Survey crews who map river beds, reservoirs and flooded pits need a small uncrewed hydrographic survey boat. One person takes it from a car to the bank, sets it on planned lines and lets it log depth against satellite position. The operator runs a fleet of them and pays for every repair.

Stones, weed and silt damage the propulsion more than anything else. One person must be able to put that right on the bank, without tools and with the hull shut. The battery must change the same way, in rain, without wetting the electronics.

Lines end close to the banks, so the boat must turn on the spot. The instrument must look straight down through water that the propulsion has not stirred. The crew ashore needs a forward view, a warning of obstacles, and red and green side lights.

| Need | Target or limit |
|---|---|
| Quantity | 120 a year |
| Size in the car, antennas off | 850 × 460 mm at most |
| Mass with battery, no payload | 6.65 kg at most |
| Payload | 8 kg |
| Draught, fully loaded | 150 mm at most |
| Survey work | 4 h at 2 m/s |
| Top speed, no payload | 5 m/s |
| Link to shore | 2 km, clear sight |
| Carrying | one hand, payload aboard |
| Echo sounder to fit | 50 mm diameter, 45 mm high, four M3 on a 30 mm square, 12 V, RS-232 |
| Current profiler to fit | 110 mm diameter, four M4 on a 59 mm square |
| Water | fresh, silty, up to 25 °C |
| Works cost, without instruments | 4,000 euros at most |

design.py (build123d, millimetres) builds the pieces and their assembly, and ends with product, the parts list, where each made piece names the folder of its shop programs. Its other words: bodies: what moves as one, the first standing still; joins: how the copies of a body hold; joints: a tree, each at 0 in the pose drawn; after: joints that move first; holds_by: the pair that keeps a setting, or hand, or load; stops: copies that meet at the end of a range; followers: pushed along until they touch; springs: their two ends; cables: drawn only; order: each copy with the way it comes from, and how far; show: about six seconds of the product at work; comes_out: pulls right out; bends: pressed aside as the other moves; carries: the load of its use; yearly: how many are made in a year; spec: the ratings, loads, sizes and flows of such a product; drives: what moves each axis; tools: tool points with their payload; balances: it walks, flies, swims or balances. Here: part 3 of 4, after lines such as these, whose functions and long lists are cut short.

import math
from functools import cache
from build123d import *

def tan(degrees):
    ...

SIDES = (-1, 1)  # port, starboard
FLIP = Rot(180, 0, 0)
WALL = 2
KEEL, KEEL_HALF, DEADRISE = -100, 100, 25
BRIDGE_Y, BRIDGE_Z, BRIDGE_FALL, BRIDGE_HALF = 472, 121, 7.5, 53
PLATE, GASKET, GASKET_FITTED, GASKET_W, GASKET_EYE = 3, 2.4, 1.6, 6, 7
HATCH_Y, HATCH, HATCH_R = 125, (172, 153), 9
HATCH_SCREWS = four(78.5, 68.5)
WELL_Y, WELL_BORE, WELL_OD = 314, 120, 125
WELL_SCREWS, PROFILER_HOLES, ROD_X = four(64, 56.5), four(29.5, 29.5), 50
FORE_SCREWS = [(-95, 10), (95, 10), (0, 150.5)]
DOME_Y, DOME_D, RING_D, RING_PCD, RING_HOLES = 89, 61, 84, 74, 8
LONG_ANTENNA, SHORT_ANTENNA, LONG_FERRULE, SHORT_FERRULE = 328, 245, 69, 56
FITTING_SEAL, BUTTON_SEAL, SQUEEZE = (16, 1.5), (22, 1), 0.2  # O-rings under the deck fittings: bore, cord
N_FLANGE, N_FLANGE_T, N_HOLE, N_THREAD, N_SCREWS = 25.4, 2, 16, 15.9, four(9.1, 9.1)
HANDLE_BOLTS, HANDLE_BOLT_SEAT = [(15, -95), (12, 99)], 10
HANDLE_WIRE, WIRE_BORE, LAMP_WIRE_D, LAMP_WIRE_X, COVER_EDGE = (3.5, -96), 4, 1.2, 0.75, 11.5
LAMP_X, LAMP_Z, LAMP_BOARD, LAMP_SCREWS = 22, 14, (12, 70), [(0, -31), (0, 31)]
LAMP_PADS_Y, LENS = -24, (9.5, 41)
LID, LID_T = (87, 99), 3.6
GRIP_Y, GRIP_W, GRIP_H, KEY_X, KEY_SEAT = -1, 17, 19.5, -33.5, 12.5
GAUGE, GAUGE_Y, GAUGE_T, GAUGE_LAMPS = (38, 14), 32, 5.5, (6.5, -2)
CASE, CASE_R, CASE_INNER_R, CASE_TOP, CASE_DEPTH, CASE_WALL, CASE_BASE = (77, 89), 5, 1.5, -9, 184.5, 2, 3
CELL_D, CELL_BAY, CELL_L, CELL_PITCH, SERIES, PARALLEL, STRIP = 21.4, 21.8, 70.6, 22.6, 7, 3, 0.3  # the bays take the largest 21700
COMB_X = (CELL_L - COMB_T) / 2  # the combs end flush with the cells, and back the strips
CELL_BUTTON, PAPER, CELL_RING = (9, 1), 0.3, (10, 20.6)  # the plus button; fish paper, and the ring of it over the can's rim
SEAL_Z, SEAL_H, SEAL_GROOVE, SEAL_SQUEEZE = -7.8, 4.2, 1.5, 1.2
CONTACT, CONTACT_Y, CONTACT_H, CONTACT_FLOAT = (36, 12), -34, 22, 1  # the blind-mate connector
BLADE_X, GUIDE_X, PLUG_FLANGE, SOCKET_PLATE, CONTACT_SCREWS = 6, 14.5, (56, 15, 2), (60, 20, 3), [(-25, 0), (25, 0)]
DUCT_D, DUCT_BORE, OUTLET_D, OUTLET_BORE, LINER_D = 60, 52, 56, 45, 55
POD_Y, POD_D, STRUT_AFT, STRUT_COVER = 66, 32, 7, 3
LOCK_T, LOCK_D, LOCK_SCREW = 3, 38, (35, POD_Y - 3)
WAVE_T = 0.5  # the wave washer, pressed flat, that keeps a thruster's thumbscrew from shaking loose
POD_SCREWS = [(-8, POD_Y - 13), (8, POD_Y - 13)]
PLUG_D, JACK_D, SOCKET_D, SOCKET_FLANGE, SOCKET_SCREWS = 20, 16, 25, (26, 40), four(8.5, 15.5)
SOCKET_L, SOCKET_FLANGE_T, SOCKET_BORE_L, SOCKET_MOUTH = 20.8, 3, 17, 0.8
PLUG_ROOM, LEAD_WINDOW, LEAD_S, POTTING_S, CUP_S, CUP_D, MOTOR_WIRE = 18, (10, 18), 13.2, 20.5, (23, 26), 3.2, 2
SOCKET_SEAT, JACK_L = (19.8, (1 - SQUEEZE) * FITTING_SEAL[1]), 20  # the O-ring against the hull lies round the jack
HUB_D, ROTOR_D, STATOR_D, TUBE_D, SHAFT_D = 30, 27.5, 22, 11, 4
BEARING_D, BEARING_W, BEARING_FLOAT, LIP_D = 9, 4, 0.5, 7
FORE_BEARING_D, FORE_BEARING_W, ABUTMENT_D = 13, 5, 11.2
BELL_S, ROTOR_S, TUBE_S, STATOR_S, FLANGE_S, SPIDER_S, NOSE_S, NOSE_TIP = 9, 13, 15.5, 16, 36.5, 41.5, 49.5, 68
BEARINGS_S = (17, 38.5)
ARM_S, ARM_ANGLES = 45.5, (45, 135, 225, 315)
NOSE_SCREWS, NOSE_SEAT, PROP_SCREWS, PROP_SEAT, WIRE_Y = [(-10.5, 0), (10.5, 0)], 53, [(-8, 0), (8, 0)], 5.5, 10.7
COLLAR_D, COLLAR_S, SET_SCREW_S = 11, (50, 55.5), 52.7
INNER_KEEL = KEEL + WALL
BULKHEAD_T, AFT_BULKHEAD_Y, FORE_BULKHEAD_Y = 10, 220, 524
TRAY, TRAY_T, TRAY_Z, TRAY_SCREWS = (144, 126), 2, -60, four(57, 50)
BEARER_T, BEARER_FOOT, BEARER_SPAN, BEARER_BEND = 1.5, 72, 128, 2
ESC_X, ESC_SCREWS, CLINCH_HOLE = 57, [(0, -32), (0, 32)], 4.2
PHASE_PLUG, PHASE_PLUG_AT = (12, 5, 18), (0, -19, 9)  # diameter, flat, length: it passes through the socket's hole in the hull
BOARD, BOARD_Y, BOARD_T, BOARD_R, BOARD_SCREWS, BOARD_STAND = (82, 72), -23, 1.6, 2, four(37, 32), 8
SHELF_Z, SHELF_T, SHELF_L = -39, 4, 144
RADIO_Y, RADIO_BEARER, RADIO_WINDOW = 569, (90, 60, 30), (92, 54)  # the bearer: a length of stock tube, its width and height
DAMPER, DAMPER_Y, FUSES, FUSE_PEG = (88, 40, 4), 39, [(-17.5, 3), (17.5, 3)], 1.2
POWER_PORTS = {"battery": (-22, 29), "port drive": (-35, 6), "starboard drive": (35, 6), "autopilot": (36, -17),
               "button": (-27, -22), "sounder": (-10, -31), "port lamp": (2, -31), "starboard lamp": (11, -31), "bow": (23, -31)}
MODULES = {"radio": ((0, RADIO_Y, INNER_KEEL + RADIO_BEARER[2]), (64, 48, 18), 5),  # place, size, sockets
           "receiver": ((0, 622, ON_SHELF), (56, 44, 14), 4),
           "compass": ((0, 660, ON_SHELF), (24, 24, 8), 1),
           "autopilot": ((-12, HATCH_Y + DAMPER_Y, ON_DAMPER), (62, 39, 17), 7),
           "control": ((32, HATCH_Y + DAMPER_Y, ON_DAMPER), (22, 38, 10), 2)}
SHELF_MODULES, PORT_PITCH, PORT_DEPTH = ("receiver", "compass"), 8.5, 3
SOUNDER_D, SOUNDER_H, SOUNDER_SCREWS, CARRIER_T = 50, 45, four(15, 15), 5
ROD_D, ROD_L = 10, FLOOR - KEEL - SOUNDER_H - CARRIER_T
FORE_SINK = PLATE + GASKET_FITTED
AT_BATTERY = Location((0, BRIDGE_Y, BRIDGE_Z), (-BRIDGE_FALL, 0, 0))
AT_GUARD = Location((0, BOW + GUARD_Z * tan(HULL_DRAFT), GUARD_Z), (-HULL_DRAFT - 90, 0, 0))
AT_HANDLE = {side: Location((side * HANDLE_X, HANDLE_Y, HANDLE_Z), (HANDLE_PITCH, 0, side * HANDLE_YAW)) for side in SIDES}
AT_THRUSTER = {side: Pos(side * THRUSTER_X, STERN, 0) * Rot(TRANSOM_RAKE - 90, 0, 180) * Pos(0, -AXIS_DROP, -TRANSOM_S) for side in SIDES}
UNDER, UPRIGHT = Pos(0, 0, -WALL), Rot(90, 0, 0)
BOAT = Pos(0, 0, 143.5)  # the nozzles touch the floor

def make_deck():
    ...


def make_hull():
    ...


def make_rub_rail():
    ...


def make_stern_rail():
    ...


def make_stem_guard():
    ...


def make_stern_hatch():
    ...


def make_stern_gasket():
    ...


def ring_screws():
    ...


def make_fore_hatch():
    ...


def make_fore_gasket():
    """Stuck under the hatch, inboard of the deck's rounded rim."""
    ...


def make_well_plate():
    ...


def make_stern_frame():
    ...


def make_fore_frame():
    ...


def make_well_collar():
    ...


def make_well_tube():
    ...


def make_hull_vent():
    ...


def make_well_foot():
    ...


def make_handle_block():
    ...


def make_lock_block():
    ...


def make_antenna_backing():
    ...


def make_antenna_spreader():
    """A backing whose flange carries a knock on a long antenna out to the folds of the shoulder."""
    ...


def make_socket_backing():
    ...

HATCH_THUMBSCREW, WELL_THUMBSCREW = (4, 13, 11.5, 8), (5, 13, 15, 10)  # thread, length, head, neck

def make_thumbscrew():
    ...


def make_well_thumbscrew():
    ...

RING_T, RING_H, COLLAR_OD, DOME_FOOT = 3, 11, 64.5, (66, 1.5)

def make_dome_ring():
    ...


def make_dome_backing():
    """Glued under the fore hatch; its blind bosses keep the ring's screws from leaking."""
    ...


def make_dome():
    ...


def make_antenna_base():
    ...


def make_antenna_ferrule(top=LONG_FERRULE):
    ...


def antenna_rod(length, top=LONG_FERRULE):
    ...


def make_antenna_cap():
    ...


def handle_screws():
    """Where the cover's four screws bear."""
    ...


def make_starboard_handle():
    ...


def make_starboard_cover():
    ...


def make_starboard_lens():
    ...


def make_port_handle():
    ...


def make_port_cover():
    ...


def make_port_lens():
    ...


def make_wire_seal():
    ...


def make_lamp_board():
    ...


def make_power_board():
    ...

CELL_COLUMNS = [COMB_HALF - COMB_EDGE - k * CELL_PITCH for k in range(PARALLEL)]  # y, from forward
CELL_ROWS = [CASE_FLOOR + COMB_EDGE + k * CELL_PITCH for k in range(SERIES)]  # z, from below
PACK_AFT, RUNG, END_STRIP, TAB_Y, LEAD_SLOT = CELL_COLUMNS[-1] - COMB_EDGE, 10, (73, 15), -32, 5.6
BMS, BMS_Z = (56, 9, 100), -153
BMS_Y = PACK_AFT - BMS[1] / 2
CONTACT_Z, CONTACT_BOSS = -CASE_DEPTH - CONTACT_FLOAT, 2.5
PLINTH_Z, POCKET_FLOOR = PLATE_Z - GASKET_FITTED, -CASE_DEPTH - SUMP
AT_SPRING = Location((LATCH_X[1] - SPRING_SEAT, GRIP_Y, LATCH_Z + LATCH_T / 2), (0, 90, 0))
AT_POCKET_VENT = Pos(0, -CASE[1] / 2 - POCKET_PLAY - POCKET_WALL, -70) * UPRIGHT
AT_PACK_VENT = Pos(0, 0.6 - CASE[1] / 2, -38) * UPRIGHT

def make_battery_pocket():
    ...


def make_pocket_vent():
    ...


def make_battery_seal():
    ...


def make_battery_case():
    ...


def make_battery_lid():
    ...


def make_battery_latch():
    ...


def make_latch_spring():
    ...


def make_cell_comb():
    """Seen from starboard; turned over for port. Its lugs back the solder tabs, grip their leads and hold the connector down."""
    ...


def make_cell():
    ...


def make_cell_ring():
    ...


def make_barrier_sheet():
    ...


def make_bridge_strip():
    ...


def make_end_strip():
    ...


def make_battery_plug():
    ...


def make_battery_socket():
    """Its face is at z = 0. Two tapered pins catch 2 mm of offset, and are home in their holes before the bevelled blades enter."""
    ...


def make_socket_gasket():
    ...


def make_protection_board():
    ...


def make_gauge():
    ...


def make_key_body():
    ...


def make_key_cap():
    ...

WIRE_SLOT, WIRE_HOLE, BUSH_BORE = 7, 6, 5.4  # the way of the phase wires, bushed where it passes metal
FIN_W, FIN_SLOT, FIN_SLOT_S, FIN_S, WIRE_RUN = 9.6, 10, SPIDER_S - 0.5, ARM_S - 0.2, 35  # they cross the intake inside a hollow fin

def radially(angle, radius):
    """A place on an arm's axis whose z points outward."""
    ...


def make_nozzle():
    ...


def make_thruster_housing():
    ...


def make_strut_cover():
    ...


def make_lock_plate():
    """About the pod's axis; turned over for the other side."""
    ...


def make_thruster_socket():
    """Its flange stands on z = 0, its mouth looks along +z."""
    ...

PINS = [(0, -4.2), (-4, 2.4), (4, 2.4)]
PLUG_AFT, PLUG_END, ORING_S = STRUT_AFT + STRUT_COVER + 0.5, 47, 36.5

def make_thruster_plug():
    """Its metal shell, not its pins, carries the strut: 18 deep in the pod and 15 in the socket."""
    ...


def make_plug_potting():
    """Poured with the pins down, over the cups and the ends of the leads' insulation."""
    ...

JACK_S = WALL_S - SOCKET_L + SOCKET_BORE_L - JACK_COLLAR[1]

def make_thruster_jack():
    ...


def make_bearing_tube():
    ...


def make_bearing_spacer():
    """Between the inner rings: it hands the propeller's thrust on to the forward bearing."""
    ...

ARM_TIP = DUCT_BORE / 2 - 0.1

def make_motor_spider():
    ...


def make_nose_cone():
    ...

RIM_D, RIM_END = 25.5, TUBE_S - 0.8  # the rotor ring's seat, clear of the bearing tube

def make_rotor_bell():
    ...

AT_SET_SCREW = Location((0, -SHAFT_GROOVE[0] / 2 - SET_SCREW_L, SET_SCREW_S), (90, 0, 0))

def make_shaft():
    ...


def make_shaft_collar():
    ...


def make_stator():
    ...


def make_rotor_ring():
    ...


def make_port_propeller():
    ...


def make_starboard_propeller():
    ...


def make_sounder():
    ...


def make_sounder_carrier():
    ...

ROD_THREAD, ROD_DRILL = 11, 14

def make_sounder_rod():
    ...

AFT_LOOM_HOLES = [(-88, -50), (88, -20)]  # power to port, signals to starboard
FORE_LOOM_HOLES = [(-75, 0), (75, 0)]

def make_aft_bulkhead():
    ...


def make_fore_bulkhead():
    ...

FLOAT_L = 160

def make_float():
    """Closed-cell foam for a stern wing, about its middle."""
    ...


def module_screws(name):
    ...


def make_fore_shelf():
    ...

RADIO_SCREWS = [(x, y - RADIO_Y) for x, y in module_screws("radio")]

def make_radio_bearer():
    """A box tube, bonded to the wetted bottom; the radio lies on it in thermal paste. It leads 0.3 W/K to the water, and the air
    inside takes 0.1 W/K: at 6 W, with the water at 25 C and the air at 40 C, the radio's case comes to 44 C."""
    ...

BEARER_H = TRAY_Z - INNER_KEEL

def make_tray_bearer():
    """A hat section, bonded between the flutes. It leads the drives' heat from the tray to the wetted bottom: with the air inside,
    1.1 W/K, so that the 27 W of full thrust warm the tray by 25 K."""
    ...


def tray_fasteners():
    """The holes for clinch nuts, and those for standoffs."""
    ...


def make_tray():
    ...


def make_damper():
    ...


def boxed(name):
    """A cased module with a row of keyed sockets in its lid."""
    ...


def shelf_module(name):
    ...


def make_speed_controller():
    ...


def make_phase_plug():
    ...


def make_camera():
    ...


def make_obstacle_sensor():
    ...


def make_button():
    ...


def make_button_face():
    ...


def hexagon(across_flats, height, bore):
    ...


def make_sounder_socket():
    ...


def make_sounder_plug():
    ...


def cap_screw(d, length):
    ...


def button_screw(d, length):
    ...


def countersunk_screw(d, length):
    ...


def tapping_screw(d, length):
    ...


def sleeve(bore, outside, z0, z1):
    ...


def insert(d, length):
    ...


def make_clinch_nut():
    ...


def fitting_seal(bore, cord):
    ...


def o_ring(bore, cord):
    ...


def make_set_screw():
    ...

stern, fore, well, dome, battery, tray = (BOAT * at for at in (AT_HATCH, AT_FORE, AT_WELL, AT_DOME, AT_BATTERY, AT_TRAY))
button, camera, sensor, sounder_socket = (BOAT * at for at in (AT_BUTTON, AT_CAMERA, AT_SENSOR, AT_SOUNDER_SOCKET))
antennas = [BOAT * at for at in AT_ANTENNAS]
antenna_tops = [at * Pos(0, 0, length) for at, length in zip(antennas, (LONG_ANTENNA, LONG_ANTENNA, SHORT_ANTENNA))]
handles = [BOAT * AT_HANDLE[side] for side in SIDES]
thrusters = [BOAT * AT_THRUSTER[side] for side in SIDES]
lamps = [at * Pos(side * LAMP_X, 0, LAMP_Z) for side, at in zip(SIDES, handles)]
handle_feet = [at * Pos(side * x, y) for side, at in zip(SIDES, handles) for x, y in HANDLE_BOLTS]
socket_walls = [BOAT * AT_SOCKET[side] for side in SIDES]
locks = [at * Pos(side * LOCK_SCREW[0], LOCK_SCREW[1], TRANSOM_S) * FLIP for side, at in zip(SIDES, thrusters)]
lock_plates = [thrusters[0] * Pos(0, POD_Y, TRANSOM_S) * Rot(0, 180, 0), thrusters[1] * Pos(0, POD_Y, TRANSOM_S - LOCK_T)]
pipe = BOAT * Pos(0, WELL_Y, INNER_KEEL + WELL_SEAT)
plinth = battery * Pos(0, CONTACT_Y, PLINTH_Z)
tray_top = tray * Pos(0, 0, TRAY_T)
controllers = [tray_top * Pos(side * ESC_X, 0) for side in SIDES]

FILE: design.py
power_board = tray_top * Pos(0, BOARD_Y, BOARD_STAND)
shelf = BOAT * Pos(0, 0, SHELF_Z)
modules = {name: BOAT * Pos(*at) for name, (at, _, _) in MODULES.items()}
shelf_screws = [at for name in SHELF_MODULES for at in module_screws(name)]
sounder = BOAT * Pos(0, WELL_Y, KEEL)
carrier = sounder * Pos(0, 0, SOUNDER_H)
hatch_screws = [*(stern * Pos(x, y) for x, y in HATCH_SCREWS), *(fore * Pos(x, y) for x, y in FORE_SCREWS)]
cells = [(row, y) for row in range(SERIES) for y in CELL_COLUMNS]  # even rows have their plus to port
bridges = [(row, (-1) ** row) for row in range(SERIES - 1)]  # the lower of its two rows, side
terminals = [(0, -1), (SERIES - 1, 1)]  # plus, minus
ACROSS, STRIP_X = Plane.YZ.location, (CELL_L + STRIP) / 2


def pattern(places, points, z=0):
    return [at * Pos(x, y, z) for at in places for x, y in points]


def cell_at(row, y):
    minus = (-1) ** row
    return battery * Pos(minus * CELL_L / 2, y, CELL_ROWS[row]) * Rot(0, -90 * minus, 0)


def strip_at(row, side, rows):
    y = CELL_COLUMNS[1] if rows > 1 else CELL_COLUMNS[0] + (RUNG - END_STRIP[0]) / 2
    return battery * Pos(side * STRIP_X, y, CELL_ROWS[row] + (rows - 1) * CELL_PITCH / 2) * ACROSS


def mirrored(side, at):
    """A place on the starboard handle, carried to the handle on that side."""
    x, y, z = at.position
    return Location((side * x, y, z), (0, side * at.orientation.Y, 0))


def copies(piece, places):
    return [at * piece for at in places]


clinch_nuts = [*pattern([tray], tray_fasteners()[0]), *pattern([tray], TRAY_SCREWS, -BEARER_T),
               *pattern([modules["radio"]], RADIO_SCREWS, -BEARER_T)]

if __name__ == "__main__":
    assembly = Compound(children=[
        BOAT * make_hull(),  # Hull-1
        BOAT * make_deck(),  # Deck-1
        BOAT * make_rub_rail(),  # Rub rail-1
        BOAT * make_stern_rail(),  # Stern rail-1
        BOAT * AT_GUARD * make_stem_guard(),  # Stem guard-1
        sensor * make_obstacle_sensor(),  # Obstacle sensor-1
        camera * make_camera(),  # Camera-1
        BOAT * Pos(0, AFT_BULKHEAD_Y + BULKHEAD_T) * UPRIGHT * make_aft_bulkhead(),  # Aft bulkhead-1
        BOAT * Pos(0, FORE_BULKHEAD_Y + BULKHEAD_T) * UPRIGHT * make_fore_bulkhead(),  # Fore bulkhead-1
        *copies(make_float(), [BOAT * Pos(0, AFT_BULKHEAD_Y - FLOAT_L / 2) * Rot(0, 0, turn) for turn in (180, 0)]),  # Float
        pipe * make_well_tube(),  # Well tube-1
        pipe * make_hull_vent(),  # Hull vent-1
        BOAT * Pos(0, WELL_Y, INNER_KEEL) * FLIP * make_well_foot(),  # Well foot-1
        well * UNDER * make_well_collar(),  # Well collar-1
        stern * UNDER * make_stern_frame(),  # Stern frame-1
        fore * UNDER * make_fore_frame(),  # Fore frame-1
        *copies(make_antenna_spreader(), [at * UNDER for at in antennas[:2]]),  # Antenna spreader
        antennas[2] * UNDER * make_antenna_backing(),  # Antenna backing-1
        *copies(make_socket_backing(), [at * UNDER for at in socket_walls]),  # Socket backing
        *copies(make_handle_block(), [at * UNDER for at in handle_feet]),  # Handle block
        *copies(make_lock_block(), [at * UNDER for at in locks]),  # Lock block
        *copies(insert(4, 8), [at * UNDER for at in hatch_screws + locks]),  # Insert M4
        *copies(insert(5, 8), [at * UNDER for at in pattern([well], WELL_SCREWS) + handle_feet]),  # Insert M5
        *copies(insert(3, 5), pattern(antennas, N_SCREWS, -WALL) + pattern(socket_walls, SOCKET_SCREWS, -WALL) + pattern([plinth], CONTACT_SCREWS)),  # Insert M3
        stern * make_stern_gasket(),  # Stern gasket-1
        stern * Pos(0, 0, GASKET_FITTED) * make_stern_hatch(),  # Stern hatch-1
        fore * make_fore_gasket(),  # Fore gasket-1
        fore * Pos(0, 0, GASKET_FITTED) * make_fore_hatch(),  # Fore hatch-1
        *copies(make_thumbscrew(), [*(at * Pos(0, 0, FORE_SINK) for at in hatch_screws), *(at * Pos(0, 0, LOCK_T + WAVE_T) for at in locks)]),  # Thumbscrew
        *copies(sleeve(4.3, 9, 0, WAVE_T), [at * Pos(0, 0, LOCK_T) for at in locks]),  # Lock washer
        dome * make_dome(),  # Dome-1
        dome * Pos(0, 0, 0.55) * o_ring(20, 2),  # Dome seal-1
        dome * make_dome_ring(),  # Dome ring-1
        dome * Pos(0, 0, -PLATE) * make_dome_backing(),  # Dome backing-1
        *copies(insert(2.5, 4), pattern([dome], ring_screws(), -PLATE)),  # Ring insert
        *copies(countersunk_screw(2.5, 10), pattern([dome], ring_screws(), RING_T)),  # Ring screw
        well * make_well_plate(),  # Well plate-1
        *copies(make_well_thumbscrew(), pattern([well], WELL_SCREWS, PLATE)),  # Well thumbscrew
        sounder * make_sounder(),  # Echo sounder-1
        carrier * make_sounder_carrier(),  # Sounder carrier-1
        *copies(cap_screw(3, 12), pattern([carrier], SOUNDER_SCREWS, CARRIER_T)),  # Sounder screw
        *copies(make_sounder_rod(), [carrier * Pos(side * ROD_X, 0, CARRIER_T) for side in SIDES]),  # Sounder rod
        *copies(cap_screw(4, 12), [carrier * Pos(side * ROD_X, 0) * FLIP for side in SIDES]),  # Carrier screw
        *copies(countersunk_screw(4, 12), [well * Pos(side * ROD_X, 0, PLATE) for side in SIDES]),  # Rod screw
        sounder_socket * make_sounder_socket(),  # Sounder socket-1
        sounder_socket * make_sounder_plug(),  # Sounder plug-1
        *copies(hexagon(20, 4, 16), [at * UNDER * FLIP for at in (sounder_socket, camera, sensor)]),  # Panel nut
        *copies(fitting_seal(*FITTING_SEAL), [*antennas, sounder_socket, camera, *socket_walls, sensor]),  # Fitting seal
        button * fitting_seal(*BUTTON_SEAL),  # Button seal-1
        button * make_button(),  # Power button-1
        button * make_button_face(),  # Button face-1
        button * UNDER * FLIP * hexagon(25, 3, 22),  # Button nut-1
        *copies(make_antenna_base(), antennas),  # Antenna base
        *copies(button_screw(3, 10), pattern(antennas, N_SCREWS, N_FLANGE_T)),  # Base screw
        *copies(make_antenna_ferrule(), antennas[:2]),  # Long antenna ferrule
        *copies(antenna_rod(LONG_ANTENNA), antennas[:2]),  # Long antenna
        *copies(make_antenna_cap(), antenna_tops[:2]),  # Long antenna cap
        antennas[2] * make_antenna_ferrule(SHORT_FERRULE),  # Short antenna ferrule-1
        antennas[2] * antenna_rod(SHORT_ANTENNA, SHORT_FERRULE),  # Short antenna-1
        antenna_tops[2] * make_antenna_cap(),  # Short antenna cap-1
        *copies(make_wire_seal(), [at * Pos(side * HANDLE_WIRE[0], HANDLE_WIRE[1]) for side, at in zip(SIDES, handles)]),  # Wire seal
        handles[0] * make_port_handle(),  # Port handle-1
        handles[1] * make_starboard_handle(),  # Starboard handle-1
        handles[0] * make_port_cover(),  # Port cover-1
        handles[1] * make_starboard_cover(),  # Starboard cover-1
        handles[0] * make_port_lens(),  # Port lens-1
        handles[1] * make_starboard_lens(),  # Starboard lens-1
        *copies(sleeve(5.3, 10, 0, 1), [at * Pos(0, 0, HANDLE_BOLT_SEAT) for at in handle_feet]),  # Handle washer
        *copies(cap_screw(5, 20), [at * Pos(0, 0, HANDLE_BOLT_SEAT + 1) for at in handle_feet]),  # Handle bolt
        *copies(tapping_screw(2.9, 9.5), [at * mirrored(side, screw) for side, at in zip(SIDES, handles) for screw in handle_screws()]),  # Cover screw
        *copies(make_lamp_board(), lamps),  # Lamp board
        *copies(tapping_screw(2.2, 6.5), pattern(lamps, LAMP_SCREWS, BOARD_T)),  # Lamp screw
        battery * make_battery_pocket(),  # Battery pocket-1
        plinth * make_socket_gasket(),  # Socket gasket-1
        battery * Pos(0, CONTACT_Y, CONTACT_Z) * make_battery_socket(),  # Battery socket-1
        *copies(button_screw(3, 10), pattern([plinth], CONTACT_SCREWS, GASKET_FITTED + SOCKET_PLATE[2])),  # Connector screw
        battery * AT_POCKET_VENT * make_pocket_vent(),  # Pocket vent-1
        battery * make_battery_case(),  # Battery case-1
        battery * AT_PACK_VENT * make_pocket_vent(),  # Pack vent-1
        battery * Pos(0, 0, SEAL_Z) * make_battery_seal(),  # Battery seal-1
        battery * Pos(0, CONTACT_Y, -CASE_DEPTH) * make_battery_plug(),  # Battery plug-1
        battery * Pos(0, BMS_Y, BMS_Z) * make_protection_board(),  # Protection board-1
        battery * Pos(0, PACK_AFT, BMS_Z) * make_barrier_sheet(),  # Barrier sheet-1
        *copies(make_cell_comb(), [battery * Pos(0, 0, CELL_ROWS[SERIES // 2]) * Rot(0, turn, 0) * Pos(COMB_X, 0) * ACROSS for turn in (180, 0)]),  # Cell comb
        *copies(make_cell(), [cell_at(*cell) for cell in cells]),  # Cell
        *copies(make_cell_ring(), [cell_at(*cell) * Pos(0, 0, CELL_L - CELL_BUTTON[1]) for cell in cells]),  # Cell ring
        *copies(make_bridge_strip(), [strip_at(*bridge, 2) for bridge in bridges]),  # Bridge strip
        *copies(make_end_strip(), [strip_at(*terminal, 1) for terminal in terminals]),  # End strip
        battery * make_battery_lid(),  # Battery lid-1
        battery * make_battery_latch(),  # Battery latch-1
        battery * AT_SPRING * make_latch_spring(),  # Latch spring-1
        battery * Pos(0, GAUGE_Y, LID_T) * make_gauge(),  # Charge gauge-1
        battery * Pos(KEY_X, GRIP_Y, KEY_SEAT) * make_key_body(),  # Battery key-1
        battery * Pos(KEY_X, GRIP_Y, KEY_SEAT) * make_key_cap(),  # Battery key cap-1
        tray * Pos(0, 0, -BEARER_H) * make_tray_bearer(),  # Tray bearer-1
        tray * make_tray(),  # Tray-1
        *copies(make_clinch_nut(), [at * FLIP for at in clinch_nuts]),  # Clinch nut
        *copies(sleeve(3, CLINCH_HOLE, 0, TRAY_T + BOARD_STAND), pattern([tray], tray_fasteners()[1])),  # Standoff
        *copies(make_speed_controller(), controllers),  # Speed controller
        *copies(make_phase_plug(), [at * Pos(PHASE_PLUG_AT) for at in controllers]),  # Phase plug
        *copies(button_screw(3, 6), pattern(controllers, ESC_SCREWS, 2)),  # Controller screw
        power_board * make_power_board(),  # Power board-1
        *copies(button_screw(3, 8), pattern([power_board], BOARD_SCREWS, BOARD_T) + pattern([tray_top], TRAY_SCREWS)),  # Tray screw
        tray_top * Pos(0, DAMPER_Y) * make_damper(),  # Damper-1
        modules["autopilot"] * boxed("autopilot"),  # Autopilot-1
        modules["control"] * boxed("control"),  # Control receiver-1
        shelf * make_fore_shelf(),  # Fore shelf-1
        BOAT * Pos(0, RADIO_Y, INNER_KEEL) * make_radio_bearer(),  # Radio bearer-1
        *copies(button_screw(3, 6), pattern([modules["radio"]], RADIO_SCREWS, 2)),  # Radio screw
        modules["radio"] * shelf_module("radio"),  # Radio-1
        modules["receiver"] * shelf_module("receiver"),  # Satellite receiver-1
        modules["compass"] * shelf_module("compass"),  # Compass-1
        *copies(insert(3, 4), pattern([shelf], shelf_screws, SHELF_T)),  # Shelf insert
        *copies(button_screw(3, 6), pattern([shelf], shelf_screws, SHELF_T + 2)),  # Shelf screw
        *copies(make_thruster_socket(), socket_walls),  # Thruster socket
        *copies(make_thruster_jack(), [at * Pos(0, POD_Y, JACK_S) for at in thrusters]),  # Thruster jack
        *copies(button_screw(3, 10), pattern(socket_walls, SOCKET_SCREWS, SOCKET_FLANGE_T)),  # Socket screw
        *copies(make_thruster_housing(), thrusters),  # Thruster housing
        *copies(make_nozzle(), thrusters),  # Nozzle
        *copies(make_strut_cover(), [at * Pos(0, 0, STRUT_AFT) for at in thrusters]),  # Strut cover
        *copies(make_lock_plate(), lock_plates),  # Lock plate

        *copies(countersunk_screw(3, 25), [at * FLIP for at in pattern(thrusters, POD_SCREWS, STRUT_AFT)]),  # Strut screw
        *copies(make_thruster_plug(), [at * Pos(0, POD_Y) for at in thrusters]),  # Thruster plug
        *copies(make_plug_potting(), [at * Pos(0, POD_Y) for at in thrusters]),  # Plug potting
        *copies(o_ring(17.5, 1.5), [at * Pos(0, POD_Y, ORING_S) for at in thrusters]),  # Plug seal
        *copies(make_motor_spider(), thrusters),  # Motor spider
        *copies(insert(2.5, 4), [at * radially(angle, ARM_TIP - 0.2) for at in thrusters for angle in ARM_ANGLES]),  # Arm insert
        *copies(countersunk_screw(2.5, 8), [at * radially(angle, DUCT_D / 2 - 0.3) for at in thrusters for angle in ARM_ANGLES]),  # Duct screw
        *copies(make_bearing_tube(), thrusters),  # Bearing tube
        *copies(sleeve(BUSH_BORE, WIRE_HOLE, 0, 5), [at * Pos(0, WIRE_Y, FLANGE_S) for at in thrusters]),  # Lead bush
        *copies(make_bearing_spacer(), [at * Pos(0, 0, BEARINGS_S[0] + BEARING_W) for at in thrusters]),  # Bearing spacer
        *copies(sleeve(5.9, BEARING_D, 0, BEARING_W), [at * Pos(0, 0, BEARINGS_S[0]) for at in thrusters]),  # Bearing outer ring
        *copies(sleeve(SHAFT_D, 5.6, 0, BEARING_W), [at * Pos(0, 0, BEARINGS_S[0]) for at in thrusters]),  # Bearing inner ring
        *copies(sleeve(7.3, FORE_BEARING_D, 0, FORE_BEARING_W), [at * Pos(0, 0, BEARINGS_S[1]) for at in thrusters]),  # Fore bearing outer ring
        *copies(sleeve(SHAFT_D, 7, 0, FORE_BEARING_W), [at * Pos(0, 0, BEARINGS_S[1]) for at in thrusters]),  # Fore bearing inner ring
        *copies(make_stator(), thrusters),  # Stator
        *copies(make_rotor_ring(), thrusters),  # Rotor ring
        *copies(make_rotor_bell(), thrusters),  # Rotor bell
        *copies(make_shaft(), thrusters),  # Shaft
        *copies(make_shaft_collar(), thrusters),  # Shaft collar
        *copies(make_set_screw(), [at * AT_SET_SCREW for at in thrusters]),  # Set screw
        *copies(make_nose_cone(), thrusters),  # Nose cone
        *copies(cap_screw(3, 16), pattern(thrusters, NOSE_SCREWS, NOSE_SEAT)),  # Nose screw
        thrusters[0] * make_port_propeller(),  # Port propeller-1
        thrusters[1] * make_starboard_propeller(),  # Starboard propeller-1
        *copies(cap_screw(2.5, 8), [at * FLIP for at in pattern(thrusters, PROP_SCREWS, PROP_SEAT)]),  # Propeller screw
    ])


# ---- The product's lists
def made(name, material, finish, **more):
    return {name: {"folder": name.lower().replace(" ", "_"), "material": material, "finish": finish, **more}}


def sintered(finish, *names):
    return {name: made(name, "PA12", finish)[name] for name in names}


def unit(name, finish, material, grams, **more):
    return {"bought": name, "finish": finish, "material": material, "grams": grams, **more}


def stainless(name):
    return {"bought": name, "finish": "stainless steel"}


def thread(male, d, pitch, z0, z1, x=0, y=0):
    return {"male": male, "d": d, "pitch": pitch, "from": [x, y, z0], "to": [x, y, z1]}


def named(name, first, last=None):
    return [f"{name}-{k}" for k in range(first, (last or first) + 1)]


def point(at, x=0, y=0, z=0):
    return [round(c, 3) for c in (at * Pos(x, y, z)).position]


def way(at, x=0, y=0, z=1):
    return [round(c, 5) for c in ((at * Pos(x, y, z)).position - at.position).normalized()]


def put(names, direction=None, travel=30, **more):
    step = {"put": [names] if isinstance(names, str) else names, **more}
    return {**step, "from": direction, "travel": travel} if direction else step


def cable(d, colour, *corners, at=BOAT, body="hull", bend=12):
    """A cable along straight runs, bent round each corner as gently as the runs allow, from `bend` diameters before it at most."""
    corners = [Vector(c) for c in corners]
    runs = [b - a for a, b in zip(corners, corners[1:])]
    room = [run.length / (1 if k in (0, len(runs) - 1) else 2) for k, run in enumerate(runs)]
    stops = [(corners[0], runs[0])]
    for k, corner in enumerate(corners[1:-1]):
        reach = min(room[k], room[k + 1], bend * d)
        stops += [(corner - runs[k].normalized() * reach, runs[k]), (corner + runs[k + 1].normalized() * reach, runs[k + 1])]
    stops = [a for a, b in zip(stops, [*stops[1:], (corners[-1], None)]) if (b[0] - a[0]).length > 0.01] + [(corners[-1], runs[-1])]
    return {"d": d, "finish": f"{colour} rubber", "through": [[body, point(at, *p), way(at, *run)] for p, run in stops]}


ABOVE, BELOW, ASTERN = (0, 0, 1), (0, 0, -1), (0, -1, 0)
BLACK, GREY, WHITE, ANODISED = "#17181a plastic", "#8a8d91 plastic", "#f3f4f6 plastic", "#1b1c1e anodised aluminium"
LONG_ROD, SHORT_ROD = "glass-fibre rod antenna 2.4 GHz 320 mm, N plug", "glass-fibre rod antenna 900 MHz 235 mm, N plug"
LIT_BUTTON, KEY = "lit latching push button 22 mm IP67, 12 V lamp, 3 A", "push-rod release button 12 mm IP67, 4.3 mm stroke, spring return"
BEARING, FORE_BEARING = (f"full-ceramic ball bearing {size}, zirconia, PEEK cage, PTFE grit seals, greaseless for running in water"
                         for size in ("684 4 x 9 x 4", "624 4 x 13 x 5"))
MOTOR = "frameless outer-rotor brushless motor 2216, 12 poles, 450 rpm/V, 25 V 350 W, resin coated"

pieces = {
    **made("Hull", "ASA", WHITE), **made("Deck", "ASA", WHITE),
    "Rub rail": unit("EPDM rub rail profile 22 x 13, 1750 long", "black rubber", "rubber EPDM", 260),
    "Stern rail": unit("EPDM rub rail profile 22 x 13, 109 long", "black rubber", "rubber EPDM", 16),
    **made("Stem guard", "rubber EPDM", "black rubber"),
    "Obstacle sensor": unit("ultrasonic range sensor 40 kHz IP67 M16, 30 deg beam, 5 V 0.1 W", WHITE, "ASA", 12,
                            threads=[thread(True, 16, 1.5, 0, -18)]),
    "Camera": unit("HD panel camera IP67 M16, 12 V 2 W", BLACK, "aluminium 6061-T6", 28, threads=[thread(True, 16, 1.5, 0, -26)]),
    **made("Aft bulkhead", "foam", "#d8d2b4 foam"), **made("Fore bulkhead", "foam", "#d8d2b4 foam"),
    **made("Float", "foam", "#9fc3d8 foam"),
    **made("Well tube", "ABS", BLACK), **sintered(BLACK, "Well foot", "Well collar"),
    **sintered(GREY, "Stern frame", "Fore frame", "Antenna backing", "Socket backing", "Handle block", "Lock block",
               "Antenna spreader", "Dome backing", "Battery pocket", "Cell comb"),
    "Insert M4": {"bought": "INSERT M4x8"}, "Insert M5": {"bought": "INSERT M5x8"}, "Insert M3": {"bought": "INSERT M3x5"},
    "Arm insert": {"bought": "INSERT M2.5x4"}, "Ring insert": {"bought": "INSERT M2.5x4"}, "Shelf insert": {"bought": "INSERT M3x4"},
    # Closed-cell silicone sponge
    **made("Stern gasket", "foam", "#8f8d72 rubber"), **made("Fore gasket", "foam", "#8f8d72 rubber"),
    **made("Socket gasket", "foam", "black rubber"),
    "Hull vent": unit("adhesive membrane vent 12 mm IP68", "white plastic", "PETG", 0.1),
    "Pocket vent": unit("adhesive membrane vent 20 mm IP68, 4 l/min at 70 mbar", "white plastic", "PETG", 0.2),
    "Pack vent": unit("adhesive membrane vent 20 mm IP68, bursts at 0.2 bar", "white plastic", "PETG", 0.2),
    "Wire seal": unit("two-hole wire seal for a 4 mm bore and 1.2 mm wires", "black rubber", "silicone", 0.1),
    **made("Stern hatch", "aluminium 5052-H32", "#eceef3 paint"), **made("Well plate", "aluminium 5052-H32", "#e6e8ed paint"),
    **made("Fore hatch", "aluminium 5052-H32", "#c3c5cc paint"),
    **made("Thumbscrew", "stainless steel 316", "stainless steel", threads=[thread(True, 4, 0.7, -2, -HATCH_THUMBSCREW[1])]),
    **made("Well thumbscrew", "stainless steel 316", "stainless steel", threads=[thread(True, 5, 0.8, -2, -WELL_THUMBSCREW[1])]),
    "Lock washer": {**stainless("DIN137 M4"), "material": "stainless steel 301"},
    "Dome": unit("multi-band GNSS antenna 61 mm, 3.3 V 30 mA", WHITE, "ASA", 70),
    "Dome seal": {"bought": "ORING 20x2", "material": "rubber EPDM"},
    **made("Dome ring", "aluminium 6061-T6", "#cf8a4e anodised aluminium"),
    "Ring screw": stainless("ISO10642 M2.5x10"),
    "Echo sounder": unit("single-beam echo sounder 200 kHz 5 deg RS-232, 12 V 2 W", "#2440b8 plastic", "PVC", 230,
                         threads=[thread(False, 3, 0.5, SOUNDER_H, SOUNDER_H - 8, x, y) for x, y in SOUNDER_SCREWS]),
    **made("Sounder carrier", "acetal (POM)", BLACK),
    **made("Sounder rod", "aluminium 6061-T6", ANODISED, threads=[thread(False, 4, 0.7, 0, ROD_THREAD),
                                                                  thread(False, 4, 0.7, ROD_L, ROD_L - ROD_THREAD)]),
    "Sounder screw": stainless("ISO4762 M3x12"), "Carrier screw": stainless("ISO4762 M4x12"), "Rod screw": stainless("ISO10642 M4x12"),
    "Sounder socket": unit("circular panel socket M16 5-pole IP68, 5 A", BLACK, "PA6", 12,
                           threads=[thread(True, 16, 1.5, 0, -11), thread(True, 16, 1, 5, 12)]),
    "Sounder plug": unit("circular cable plug M16 5-pole IP68, 5 A", BLACK, "PA6", 10, threads=[thread(False, 16, 1, 5, 12)]),
    "Panel nut": unit("panel nut M16x1.5", BLACK, "PA6", 1, threads=[thread(False, 16, 1.5, 0, 4)]),
    "Fitting seal": {"bought": "ORING 16x1.5", "material": "rubber EPDM"}, "Button seal": {"bought": "ORING 22x1", "material": "rubber EPDM"},
    "Power button": unit(LIT_BUTTON, "stainless steel", "stainless steel 304", 26, threads=[thread(True, 22, 1, 0, -16)]),
    "Button face": unit(LIT_BUTTON, "#9fdcff plastic", "PC", 1),
    "Button nut": unit("panel nut M22x1", "nickel", "brass C360", 4, threads=[thread(False, 22, 1, 0, 3)]),
    "Antenna base": unit("N-type flange socket 50 ohm, sealed", "nickel", "brass C360", 30, threads=[thread(True, N_THREAD, 1.058, 7, 18)]),
    "Base screw": stainless("ISO7380 M3x10"),
    "Long antenna": unit(LONG_ROD, "#0d0d0f plastic", "PBT-GF30", 50), "Short antenna": unit(SHORT_ROD, "#0d0d0f plastic", "PBT-GF30", 38),
    "Long antenna ferrule": unit(LONG_ROD, "chrome", "aluminium 6061-T6", 34, threads=[thread(False, N_THREAD, 1.058, 9, 18)]),
    "Short antenna ferrule": unit(SHORT_ROD, "chrome", "aluminium 6061-T6", 28, threads=[thread(False, N_THREAD, 1.058, 9, 18)]),
    "Long antenna cap": unit(LONG_ROD, "chrome", "aluminium 6061-T6", 4),
    "Short antenna cap": unit(SHORT_ROD, "chrome", "aluminium 6061-T6", 4),
    **sintered(BLACK, "Port handle", "Starboard handle", "Port cover", "Starboard cover", "Thruster housing", "Strut cover",
               "Motor spider", "Nose cone", "Port propeller", "Starboard propeller"),
    **made("Port lens", "resin", "#ff3524 plastic"), **made("Starboard lens", "resin", "#2ee88a plastic"),
    "Handle washer": stainless("ISO7089 M5"), "Handle bolt": stainless("ISO4762 M5x20"), "Cover screw": stainless("TAPPING 2.9x9.5"),
    "Lamp screw": stainless("TAPPING 2.2x6.5"),
    **made("Lamp board", "FR4", "white plastic"), **made("Power board", "FR4", "#1f6b3a plastic"),
    **sintered("#2b2c31 plastic", "Battery case", "Battery lid", "Battery latch"),
    **made("Battery seal", "rubber EPDM", "black rubber"),
    **made("Latch spring", "stainless steel 304", "stainless steel"),
    "Battery socket": unit("blind-mate battery connector 60 A, blade half with guide pins and sealing nose, IP67 mated", BLACK, "PBT-GF30", 20),
    "Battery plug": unit("blind-mate battery connector 60 A, socket half with floating contacts, sealed", BLACK, "PBT-GF30", 16),
    "Connector screw": stainless("ISO7380 M3x10"),
    "Protection board": unit("7S lithium protection board BMS 60 A with balancer and thermistor", "#1f6b3a plastic", "FR4", 55),
    "Cell": unit("lithium-ion cell 21700, 3.6 V 5 Ah 25 A, 14 milliohm", "#b5485d plastic", "steel DC01", 70),
    "Cell ring": unit("self-adhesive fish-paper insulating ring for 21700 cells, 0.3 mm", "#5f8f6e paint", "card", 0.08),
    "Barrier sheet": unit("self-adhesive fish paper 0.3 x 46 x 100", "#5f8f6e paint", "card", 1.5),
    "Bridge strip": unit("nickel ladder strip 0.3 x 10 mm, 2 x 3 cells, 17 A a rung", "nickel", "steel DC01", 3.9),
    "End strip": unit("nickel-clad copper strip 0.3 x 15 mm, 3 cells, 50 A", "nickel", "steel DC01", 2.9),
    "Charge gauge": unit("five-step charge gauge with test key, 7S 20 mA", "#1d2c3c plastic", "PC", 5),
    "Battery key": unit(KEY, "black plastic", "PA6", 4), "Battery key cap": unit(KEY, "#f5a81c plastic", "PA6", 3),
    **made("Tray", "aluminium 5052-H32", "aluminium"), **made("Tray bearer", "aluminium 5052-H32", "aluminium"),
    **made("Radio bearer", "aluminium 6063-T6", "aluminium"), "Radio screw": stainless("ISO7380 M3x6"),
    "Phase plug": unit("three-pole keyed plug MT60, 30 A", "#e0b422 plastic", "PA6", 5),
    **made("Damper", "foam", "#3a3a3a foam"), **made("Fore shelf", "ABS", GREY),
    "Clinch nut": {"bought": "CLINCH M3"}, "Standoff": {"bought": "STANDOFF M3x10"},
    "Controller screw": stainless("ISO7380 M3x6"), "Tray screw": stainless("ISO7380 M3x8"), "Shelf screw": stainless("ISO7380 M3x6"),
    "Speed controller": unit("reversible sensorless brushless speed controller 34 V 35 A, potted", "#b8322c paint", "aluminium 6061-T6",
                             40),
    "Autopilot": unit("autopilot with inertial sensor, 5 V 2.5 W", "#33363b plastic", "ABS", 40),
    "Control receiver": unit("900 MHz control receiver, 5 V 0.5 W", "#33363b plastic", "ABS", 10),
    "Radio": unit("2.4 GHz data and video radio, 12 V 6 W", "aluminium", "aluminium 6061-T6", 75),
    "Satellite receiver": unit("RTK GNSS receiver, 5 V 1 W", "#33363b plastic", "ABS", 35),
    "Compass": unit("three-axis compass module, 5 V 0.05 W", "#33363b plastic", "ABS", 6),
    **made("Thruster socket", "aluminium 6061-T6", ANODISED),
    "Thruster jack": unit("three-pole jack insert 16 mm 30 A, keyed, with floating contacts, sealed", BLACK, "PBT-GF30", 10),
    "Thruster plug": unit("three-pole plug 20 mm 30 A, keyed metal shell with side entry, solder cups for potting", ANODISED,
                          "aluminium 6061-T6", 22),
    "Plug potting": unit("two-part epoxy potting resin", BLACK, "resin", 1.5),
    "Plug seal": {"bought": "ORING 17.5x1.5", "material": "rubber EPDM"},
    # Every screw of a thruster is set with medium thread locker
    "Socket screw": stainless("ISO7380 M3x10"), "Strut screw": stainless("ISO10642 M3x25"), "Duct screw": stainless("ISO10642 M2.5x8"),
    "Nose screw": stainless("ISO4762 M3x16"), "Propeller screw": stainless("ISO4762 M2.5x8"), "Set screw": stainless("ISO4026 M3x4"),
    **made("Nozzle", "aluminium 6061-T6", "#6f6c69 anodised aluminium"),
    **made("Lock plate", "stainless steel 316", "stainless steel",
           threads=[thread(False, 3, 0.5, 0, LOCK_T, x, y - POD_Y) for x, y in POD_SCREWS]),
    **made("Bearing tube", "aluminium 6061-T6", ANODISED, threads=[thread(False, 3, 0.5, SPIDER_S, FLANGE_S, x, y)
                                                                   for x, y in NOSE_SCREWS]),
    **made("Rotor bell", "aluminium 6061-T6", ANODISED, threads=[thread(False, 2.5, 0.45, BELL_S, RIM_END, x, y) for x, y in PROP_SCREWS]),
    "Lead bush": unit("nylon bush 5.4 x 6 x 5", BLACK, "PA6", 0.1),
    **made("Bearing spacer", "stainless steel 316", "stainless steel"),
    **made("Shaft collar", "stainless steel 316", "stainless steel",
           threads=[{"male": False, "d": 3, "pitch": 0.5, "from": [0, -COLLAR_D / 2, SET_SCREW_S], "to": [0, -SHAFT_D / 2, SET_SCREW_S]}]),
    **made("Shaft", "stainless steel 316", "stainless steel"),
    "Bearing outer ring": unit(BEARING, WHITE, "ceramic", 0.55), "Bearing inner ring": unit(BEARING, WHITE, "ceramic", 0.25),
    "Fore bearing outer ring": unit(FORE_BEARING, WHITE, "ceramic", 1.7), "Fore bearing inner ring": unit(FORE_BEARING, WHITE, "ceramic", 0.7),
    "Stator": unit(MOTOR, "copper", "electrical steel M270-35A", 32), "Rotor ring": unit(MOTOR, "nickel", "stainless steel 430", 24),
}

PROPELLERS, NAMES = ("Port propeller-1", "Starboard propeller-1"), ("port", "starboard")
cell_names = {cell: f"Cell-{k + 1}" for k, cell in enumerate(cells)}
strips = {**{f"Bridge strip-{k + 1}": (*bridge, 2) for k, bridge in enumerate(bridges)},
          **{f"End strip-{k + 1}": (*end, 1) for k, end in enumerate(terminals)}}

# What is bonded inside a shell with its inserts in it: (copy, inserts, place on the shell's outer face, shell)
backers = [("Stern frame-1", named("Insert M4", 1, 4), stern, "Deck-1"), ("Fore frame-1", named("Insert M4", 5, 7), fore, "Deck-1"),
           ("Well collar-1", named("Insert M5", 1, 4), well, "Deck-1"),
           *((name, named("Insert M3", 4 * k + 1, 4 * k + 4), antennas[k], "Deck-1")
             for k, name in enumerate([*named("Antenna spreader", 1, 2), "Antenna backing-1"])),
           *((f"Handle block-{k + 1}", named("Insert M5", k + 5), at, "Deck-1") for k, at in enumerate(handle_feet)),
           *((f"Socket backing-{k + 1}", named("Insert M3", 4 * k + 13, 4 * k + 16), at, "Hull-1") for k, at in enumerate(socket_walls)),
           *((f"Lock block-{k + 1}", named("Insert M4", k + 8), at, "Hull-1") for k, at in enumerate(locks))]

joins = [[a, b, how] for how, pairs in {
    "glue": [("Deck-1", "Hull-1"), ("Rub rail-1", "Deck-1"), ("Rub rail-1", "Hull-1"), ("Stern rail-1", "Deck-1"),
             ("Stern rail-1", "Hull-1"),
             *((name, "Hull-1") for name in ("Stem guard-1", "Aft bulkhead-1", "Fore bulkhead-1", "Well foot-1", "Fore shelf-1",
                                             "Tray bearer-1", "Radio bearer-1", *named("Float", 1, 2))),
             ("Well tube-1", "Well foot-1"), ("Well tube-1", "Well collar-1"), ("Fore shelf-1", "Fore bulkhead-1"),
             ("Aft bulkhead-1", "Deck-1"),
             *((name, shell) for name, _, _, shell in backers),
             ("Battery pocket-1", "Deck-1"), ("Battery pocket-1", "Hull-1"), ("Port lens-1", "Port cover-1"),
             ("Starboard lens-1", "Starboard cover-1"),
             ("Damper-1", "Tray-1"), ("Autopilot-1", "Damper-1"), ("Control receiver-1", "Damper-1"),
             *((name, "Battery case-1") for name in ("Battery plug-1", "Battery lid-1", "Pack vent-1", *named("Cell comb", 1, 2))),
             *((name, comb) for name in ("Protection board-1", "Battery plug-1") for comb in named("Cell comb", 1, 2)),
             ("Fore gasket-1", "Fore hatch-1"), ("Barrier sheet-1", "Protection board-1"), ("Hull vent-1", "Well tube-1"),
             *((f"Cell ring-{k}", f"Cell-{k}") for k in range(1, len(cells) + 1)),
             ("Pocket vent-1", "Battery pocket-1"),  # gasket, fish paper, damper and vents are self-adhesive
             ("Dome backing-1", "Fore hatch-1"),
             *((f"{size} antenna-{k}", f"{size} antenna {end}-{k}") for size, k in (("Long", 1), ("Long", 2), ("Short", 1))
               for end in ("ferrule", "cap")),
             ("Charge gauge-1", "Battery lid-1"), ("Battery key-1", "Battery lid-1"),
             *((name, comb) for name in cell_names.values() for comb in named("Cell comb", 1, 2)),
             *((f"{a}-{k}", f"{b}-{k}") for k in (1, 2) for a, b in (("Thruster jack", "Thruster socket"),
                                                                     ("Thruster plug", "Thruster housing"), ("Plug potting", "Thruster plug"),
                                                                   ("Stator", "Bearing tube"), ("Rotor ring", "Rotor bell")))],
    # The strips are spot welded to the cans
    "weld": [(strip, name) for strip, (row, _, rows) in strips.items() for cell, name in cell_names.items() if 0 <= cell[0] - row < rows],
    # The inserts are knurled and set hot. The aft bearing's outer ring slides; the other rings are push fits between shoulders
    "press": [*((name, backer) for backer, inserts, _, _ in backers for name in inserts),
              *((name, "Dome backing-1") for name in named("Ring insert", 1, RING_HOLES)),
              *((name, "Fore shelf-1") for name in named("Shelf insert", 1, 4)),
              *((name, "Deck-1") for name in named("Wire seal", 1, 2)),
              *((name, "Battery pocket-1") for name in named("Insert M3", 21, 22)),
              *((name, "Tray bearer-1") for name in named("Clinch nut", 5, 8)),
              *((name, "Radio bearer-1") for name in named("Clinch nut", 9, 10)),
              *((name, "Tray-1") for name in named("Clinch nut", 1, 4) + named("Standoff", 1, 4)),
              *((f"Arm insert-{k + 1}", f"Motor spider-{k // 4 + 1}") for k in range(8)),
              *((f"{ring} ring-{k}", f"{seat}-{k}") for k in (1, 2)
                for ring, seat in (("Bearing inner", "Shaft"), ("Fore bearing inner", "Shaft"), ("Fore bearing outer", "Bearing tube"))),
              *((f"{a}-{k}", f"{b}-{k}") for k in (1, 2)
                for a, b in (("Shaft", "Rotor bell"), ("Lead bush", "Bearing tube"), ("Phase plug", "Speed controller")))],
}.items() for a, b in pairs]


def group(name, *steps):
    return {"group": name, "steps": list(steps)}


def backer_steps(shell):
    """Inserts are set on the bench; then each backing piece is bonded in from the inside."""
    chosen = [backer for backer in backers if backer[3] == shell]
    return ([group(name.lower(), put(name), put(inserts, way(at), 12)) for name, inserts, at, _ in chosen],
            [put("@" + name.lower(), way(at, z=-1), 15) for name, _, at, _ in chosen])


def battery_steps():
    up, down, port, starboard, back = (way(battery, *v) for v in (ABOVE, BELOW, (-1, 0, 0), (1, 0, 0), ASTERN))
    on = lambda side: [name for name, strip in strips.items() if strip[1] == side]
    ringed = [group(f"cell {k}", put(f"Cell-{k}"), put(f"Cell ring-{k}", way(cell_at(*cell)), 5)) for k, cell in enumerate(cells, 1)]
    return [*ringed, group("protection", put("Protection board-1"), put("Barrier sheet-1", way(battery, 0, 1, 0), 5)),
            group("pack", put("Cell comb-1"), *(put("@" + cell["group"], starboard, 20) for cell in ringed), put("Cell comb-2", starboard, 20),
                  put(on(-1), port, 10), put(on(1), starboard, 10), put("@protection", back, 20), put("Battery plug-1", back, 20)),
            group("lid", put("Battery lid-1"), put("Charge gauge-1", up, 10), put("Battery seal-1", down), put("Latch spring-1", port),
                  put("Battery latch-1", port), put(["Battery key-1", "Battery key cap-1"], up, 35)),
            group("battery", put("Battery case-1"), put("Pack vent-1", back, 5), put("@pack", up, CASE_DEPTH + 10), put("@lid", up))]


def thruster_steps(k):
    at, side = thrusters[k - 1], NAMES[k - 1]
    ahead, astern, one, two = way(at), way(at, z=-1), lambda name: f"{name}-{k}", lambda name: named(name, 2 * k - 1, 2 * k)
    outward = lambda name: [put(f"{name}-{4 * k - 3 + n}", way(at * radially(angle, 0)), 12) for n, angle in enumerate(ARM_ANGLES)]
    bearing = lambda name: put([one(f"{name} outer ring"), one(f"{name} inner ring")], ahead, 32)
    return [group(f"{side} rotor", put(one("Rotor bell")), put(one("Shaft"), ahead, 10), put(one("Rotor ring"), ahead, 45)),
            group(f"{side} spider", put(one("Motor spider")), *outward("Arm insert")),
            group(f"{side} motor", put(one("Bearing tube")), put(one("Lead bush"), ahead, 10), bearing("Bearing"),
                  put(one("Stator"), astern, 25), put(f"@{side} rotor", astern, 45), put(one("Bearing spacer"), ahead, 40),
                  bearing("Fore bearing"), put(f"@{side} spider", ahead, 18), put(one("Shaft collar"), ahead, 15),
                  put(one("Set screw"), way(at, 0, -1, 0), 6),
                  put(one("Nose cone"), ahead, 10), put(two("Nose screw"), ahead), put(PROPELLERS[k - 1], astern),
                  put(two("Propeller screw"), astern, 15)),
            # The motor's leads are soldered, potted and tested on the bench; then motor and plug go in side by side
            group(f"{side} plug", put(one("Thruster plug")), put(one("Plug potting"), in_place="poured")),
            group(f"{side} thruster", put(one("Thruster housing")), put([f"@{side} motor", f"@{side} plug"], astern, 65),
                  put(one("Nozzle"), astern, 55), *outward("Duct screw"), put(one("Lock plate"), ahead), put(one("Strut cover"), astern, 12),
                  put(two("Strut screw"), astern), put(one("Plug seal"), ahead, 15))]


def handle_steps(k):
    at, side, name = handles[k - 1], SIDES[k - 1], NAMES[k - 1].title()
    up, two = way(at), lambda piece: named(piece, 2 * k - 1, 2 * k)
    return [group(f"{name} cover", put(f"{name} cover-1"), put(f"{name} lens-1", way(at, side * tan(50), 0, 1), 20)),
            put(f"Wire seal-{k}", up, 10), put(f"{name} handle-1", up, 40), put(two("Handle washer"), up), put(two("Handle bolt"), up, 40),
            put(f"Lamp board-{k}", up), put(two("Lamp screw"), up),
            put(f"@{name} cover", up), put(named("Cover screw", 4 * k - 3, 4 * k - 2), up, 15),
            put(named("Cover screw", 4 * k - 1, 4 * k), way(at, side, 0, 0), 15)]


def antenna_steps(k):
    size, n = ("Long", k) if k < 3 else ("Short", 1)
    up = way(antennas[k - 1])
    return [put(f"Fitting seal-{k}", up, 10), put(f"Antenna base-{k}", up, 20), put(named("Base screw", 4 * k - 3, 4 * k), up, 15),
            put([f"{size} antenna ferrule-{n}", f"{size} antenna-{n}", f"{size} antenna cap-{n}"], up, 15)]


aft = way(thrusters[0], z=-1)
order = [
    *backer_steps("Deck-1")[0], *backer_steps("Hull-1")[0],
    group("pocket", put("Battery pocket-1"), put(named("Insert M3", 21, 22), way(battery), -POCKET_FLOOR),
          put("Pocket vent-1", way(battery, *ASTERN), 5)),
    group("deck", put("Deck-1"), *backer_steps("Deck-1")[1], put("@pocket", way(battery, z=-1), 130),
          put("Fitting seal-4", ABOVE, 10), put("Sounder socket-1", ABOVE, 20), put("Panel nut-1", BELOW, 20),
          put("Fitting seal-5", way(camera), 10), put("Camera-1", way(camera)), put("Panel nut-2", way(camera, z=-1)),
          put("Fitting seal-8", way(sensor), 10), put("Obstacle sensor-1", way(sensor)), put("Panel nut-3", way(sensor, z=-1), 20),
          put("Button seal-1", way(button), 10), put(["Power button-1", "Button face-1"], way(button), 35), put("Button nut-1", way(button, z=-1), 32)),
    group("bearer", put("Tray bearer-1"), put(named("Clinch nut", 5, 8), BELOW, 5)),
    group("radio bearer", put("Radio bearer-1"),
          *(put(f"Clinch nut-{k}", path=[[0, 0, -5], [side * 15, 0, 0]]) for k, side in enumerate(SIDES, 9))),  # on a horn anvil
    group("shelf", put("Fore shelf-1"), put(named("Shelf insert", 1, 4), ABOVE, 10)),
    group("tray", put("Tray-1"), put(named("Clinch nut", 1, 4), BELOW, 5), put(named("Standoff", 1, 4), BELOW, 15),
          put(named("Speed controller", 1, 2), ABOVE),
          put(named("Controller screw", 1, 4), ABOVE), put("Power board-1", ABOVE), put(named("Tray screw", 1, 4), ABOVE),
          put("Damper-1", ABOVE), put(["Autopilot-1", "Control receiver-1"], ABOVE)),
    *(group(f"socket {k}", put(f"Thruster socket-{k}"), put(f"Thruster jack-{k}", aft, 40),
            put(f"Fitting seal-{k + 5}", way(thrusters[0]), 20)) for k in (1, 2)),
    *thruster_steps(1), *thruster_steps(2),
    group("dome backing", put("Dome backing-1"), put(named("Ring insert", 1, RING_HOLES), way(fore), 10)),
    group("fore hatch", put("Fore hatch-1"), put("@dome backing", way(fore, z=-1), 10), put("Fore gasket-1", way(fore, z=-1), 10),
          put("Dome seal-1", way(fore), 10), put("Dome-1", way(fore), 20), put("Dome ring-1", way(fore)),
          put(named("Ring screw", 1, RING_HOLES), way(fore), 15)),
    group("sounder", put("Echo sounder-1"), put("Sounder carrier-1", ABOVE, 45), put(named("Sounder screw", 1, 4), ABOVE, 15),
          put(named("Sounder rod", 1, 2), ABOVE),
          put(named("Carrier screw", 1, 2), BELOW, 15), put("Well plate-1", ABOVE), put(named("Rod screw", 1, 2), ABOVE, 15)),
    *battery_steps(),
    put("Hull-1"), *backer_steps("Hull-1")[1], put("Stem guard-1", way(AT_GUARD), 10),
    put(["Aft bulkhead-1", "Fore bulkhead-1", "Well foot-1"], ABOVE, 110), put("@bearer", ABOVE, 110), put("@radio bearer", ABOVE, 110),
    put(named("Float", 1, 2), ABOVE, 110), put("Well tube-1", ABOVE, 110), put("@shelf", ABOVE, 100),
    put("@deck", ABOVE, 100), put("Stern rail-1", ASTERN, 15),
    put("Rub rail-1", in_place="wound"),  # a straight length, bent round the flange as it is glued
    put("@socket 1", aft, 45), put("@socket 2", aft, 45), put(named("Socket screw", 1, 8), aft, 40),
    *handle_steps(1), *handle_steps(2),
    put("@tray", ABOVE, 130), put(named("Tray screw", 5, 8), ABOVE, 130), put(named("Phase plug", 1, 2), ABOVE, 110),
    *(put(names, way(battery), 20 - POCKET_FLOOR) for names in ("Socket gasket-1", "Battery socket-1", named("Connector screw", 1, 2))),
    put("Stern gasket-1", ABOVE, 50), put("Stern hatch-1", ABOVE, 50), put(named("Thumbscrew", 1, 4), ABOVE, 20),
    put("Radio-1", path=[[0, 0, 60], [0, 20, 0], [0, 0, 130]]), put(named("Radio screw", 1, 2), ABOVE, 190),  # through the fore hatch
    put(["Satellite receiver-1", "Compass-1"], ABOVE, 160), put(named("Shelf screw", 1, 4), ABOVE, 160),
    put("@fore hatch", way(fore)), put(named("Thumbscrew", 5, 7), way(fore), 20),  # the dome is plugged in with the hatch laid beside
    put("Hull vent-1", path=[[-10, 0, 0], [0, 0, 60]]),
    put("@sounder", ABOVE, 160), put(named("Well thumbscrew", 1, 4), ABOVE, 20), put("Sounder plug-1", ABOVE, 15),
    put("@port thruster", aft, 70), put("@starboard thruster", aft, 70), put(named("Lock washer", 1, 2), aft, 10),
    put(named("Thumbscrew", 8, 9), aft, 20),
    *antenna_steps(1), *antenna_steps(2), *antenna_steps(3),
    put("@battery", way(battery), CASE_DEPTH + 10),  # the pocket's mouth pushes the latch back, and it springs out into its notch
]

BOARD_Z = TRAY_Z + TRAY_T + BOARD_STAND + BOARD_T
ESC_FORE, ESC_Z = HATCH_Y + 27, TRAY_Z + TRAY_T + 8


def local(at, *corners):
    """Corners given at a place, in boat coordinates."""
    return [point(at, *corner) for corner in corners]


def board_port(name, height, dx=0, dy=0):
    """From a connector of the power board, straight up to a height."""
    x, y = POWER_PORTS[name]
    return [(x + dx, HATCH_Y + BOARD_Y + y + dy, z) for z in (BOARD_Z, height)]


def module_port(name, k, height):
    """From a height, straight down into a module's socket."""
    (x, y, z), (_, width, tall), ports = MODULES[name]
    return [(x + (k - (ports - 1) / 2) * PORT_PITCH, y + 5 - width / 2, level) for level in (height, z + tall - PORT_DEPTH)]


def to_bow(dx, dz):
    """Through the starboard holes of both bulkheads."""
    (aft_x, aft_z), (fore_x, fore_z) = AFT_LOOM_HOLES[1], FORE_LOOM_HOLES[1]
    return [(x + dx, y, z + dz) for x, y, z in ((aft_x, 190, aft_z), (aft_x, 400, aft_z), (fore_x, 480, fore_z), (fore_x, 562, fore_z))]


def battery_lead(pole, colour):
    """The bight under the pocket lets the connector be drawn up to the deck."""
    (x, z), dx, low = AFT_LOOM_HOLES[0], 3.6 * pole, INNER_KEEL + 5
    end = point(AT_BATTERY, -BLADE_X * pole, CONTACT_Y, POCKET_FLOOR - WALL)
    foot = (end[0], end[1] - (end[2] - low) * tan(BRIDGE_FALL), low)
    return cable(MAIN_WIRE, colour, *board_port("battery", 6 + dx, dx), (x + 8 + dx, 150, dx), (x + dx, 195, z), (x + dx, 330, z),
                 (-76 + dx, 410, low), (-76 + dx, 505 - dx, low), (foot[0], 505 - dx, low), foot, end)


def drive_cables(side, name):
    x, at, loop_y = side * ESC_X, AT_THRUSTER[side], ESC_FORE + 24
    supply = [cable(DRIVE_WIRE, colour, *board_port(f"{name} drive", -16 + 2 * pole, 0, -3.6 * pole), (x + 6 * pole, loop_y, -20),
                    (x + 6 * pole, loop_y, ESC_Z), (x + 6 * pole, ESC_FORE, ESC_Z))
              for pole, colour in ((1, "red"), (-1, "black"))]
    signal = cable(1.6, "white", (x, ESC_FORE, ESC_Z), (x, ESC_FORE + 14, ESC_Z), (x, ESC_FORE + 14, -12),
                   *module_port("autopilot", 2 + 2 * side, -12))
    plug_y, plug_top = HATCH_Y + PHASE_PLUG_AT[1], TRAY_Z + TRAY_T + PHASE_PLUG_AT[2] + PHASE_PLUG[2]
    inside = []
    for (u, v), colour in zip(PINS, PHASES):
        start, knee = local(at, (u, POD_Y + v, JACK_S + JACK_L), (u, POD_Y + v, JACK_S + JACK_L + 18 - v))
        inside.append(cable(PHASE_WIRE, colour, start, knee, (*knee[:2], 10 + v),
                            *[(x - 0.6 * u, plug_y + 0.6 * v, z) for z in (10 + v, plug_top)]))
    # The motor's own leads lie in the fin and the flooded strut, which cool them; they are soldered and potted in the plug's shell
    strut = [cable(MOTOR_WIRE, colour, (a, WIRE_Y + b, STATOR_S + 20), (a, WIRE_Y + b, FIN_S - b), (a, WIRE_RUN - b, FIN_S - b),
                   (a, WIRE_RUN - b, LEAD_S - b), (u, POD_Y + v, LEAD_S - b), (u, POD_Y + v, CUP_S[1]), at=BOAT * at, bend=3.1)
             for (a, b), (u, v), colour in zip(BUNDLE, PINS, PHASES)]
    return [*supply, signal, *inside, *strut]


def lamp_lead(side, name, pin, colour):
    x, y = HANDLE_WIRE
    pad = [(side * LAMP_X + 2.1 * pin, LAMP_PADS_Y, z) for z in (LAMP_Z + BOARD_T, 22)]
    groove = [(side * u + LAMP_WIRE_X * pin, v, w) for u, v, w in ((17, -42, 22), (17, -62, 21), (x, y, 21), (x, y, -20))]
    return cable(LAMP_WIRE_D, colour, *local(AT_HANDLE[side], *pad, *groove), (side * 112 + pin, 205, 56), (side * 105 + pin, 150, 20),
                 *reversed(board_port(f"{name} lamp", 14 + pin, 1.25 * pin)), bend=7)


def balance_tap(row, side):
    """From the aft edge of a ladder to the edge of the protection board."""
    z = CELL_ROWS[min(row + 1, SERIES - 2)]
    x = side * TAP_X
    return pack_lead(0.8, "yellow", (x, CELL_COLUMNS[-1] - RUNG / 2 + 1, z), (x, BMS_Y, z), (side * BMS[0] / 2, BMS_Y, z), bend=5)


def pack_lead(d, colour, *corners, **more):
    return cable(d, colour, *corners, at=battery, body="battery", **more)


PHASES, BMS_TOP, PLUG_TOP, TAP_X = ("yellow", "blue", "orange"), BMS_Z + BMS[2], CONTACT_H - CASE_DEPTH, STRIP_X + 0.4
MAIN_WIRE, DRIVE_WIRE, PHASE_WIRE = 5.2, 3.6, 3  # silicone 10, 14 and 16 AWG
BUNDLE = [(0, -1.2), (-1, 0.55), (1, 0.55)]  # a motor's three leads: 16 AWG PTFE, etched so that the potting grips it
# Two loose turns in the dome's lead: the fore hatch lifts 270 mm, and can be laid on the deck while the receiver is unplugged
SERVICE_LOOP = [(x, y, 68 - 7 * k) for k, (x, y) in enumerate([(-64, 621), (-64, 569), (-12, 569), (-12, 621), (-64, 621), (-64, 569), (-20, 569)])]
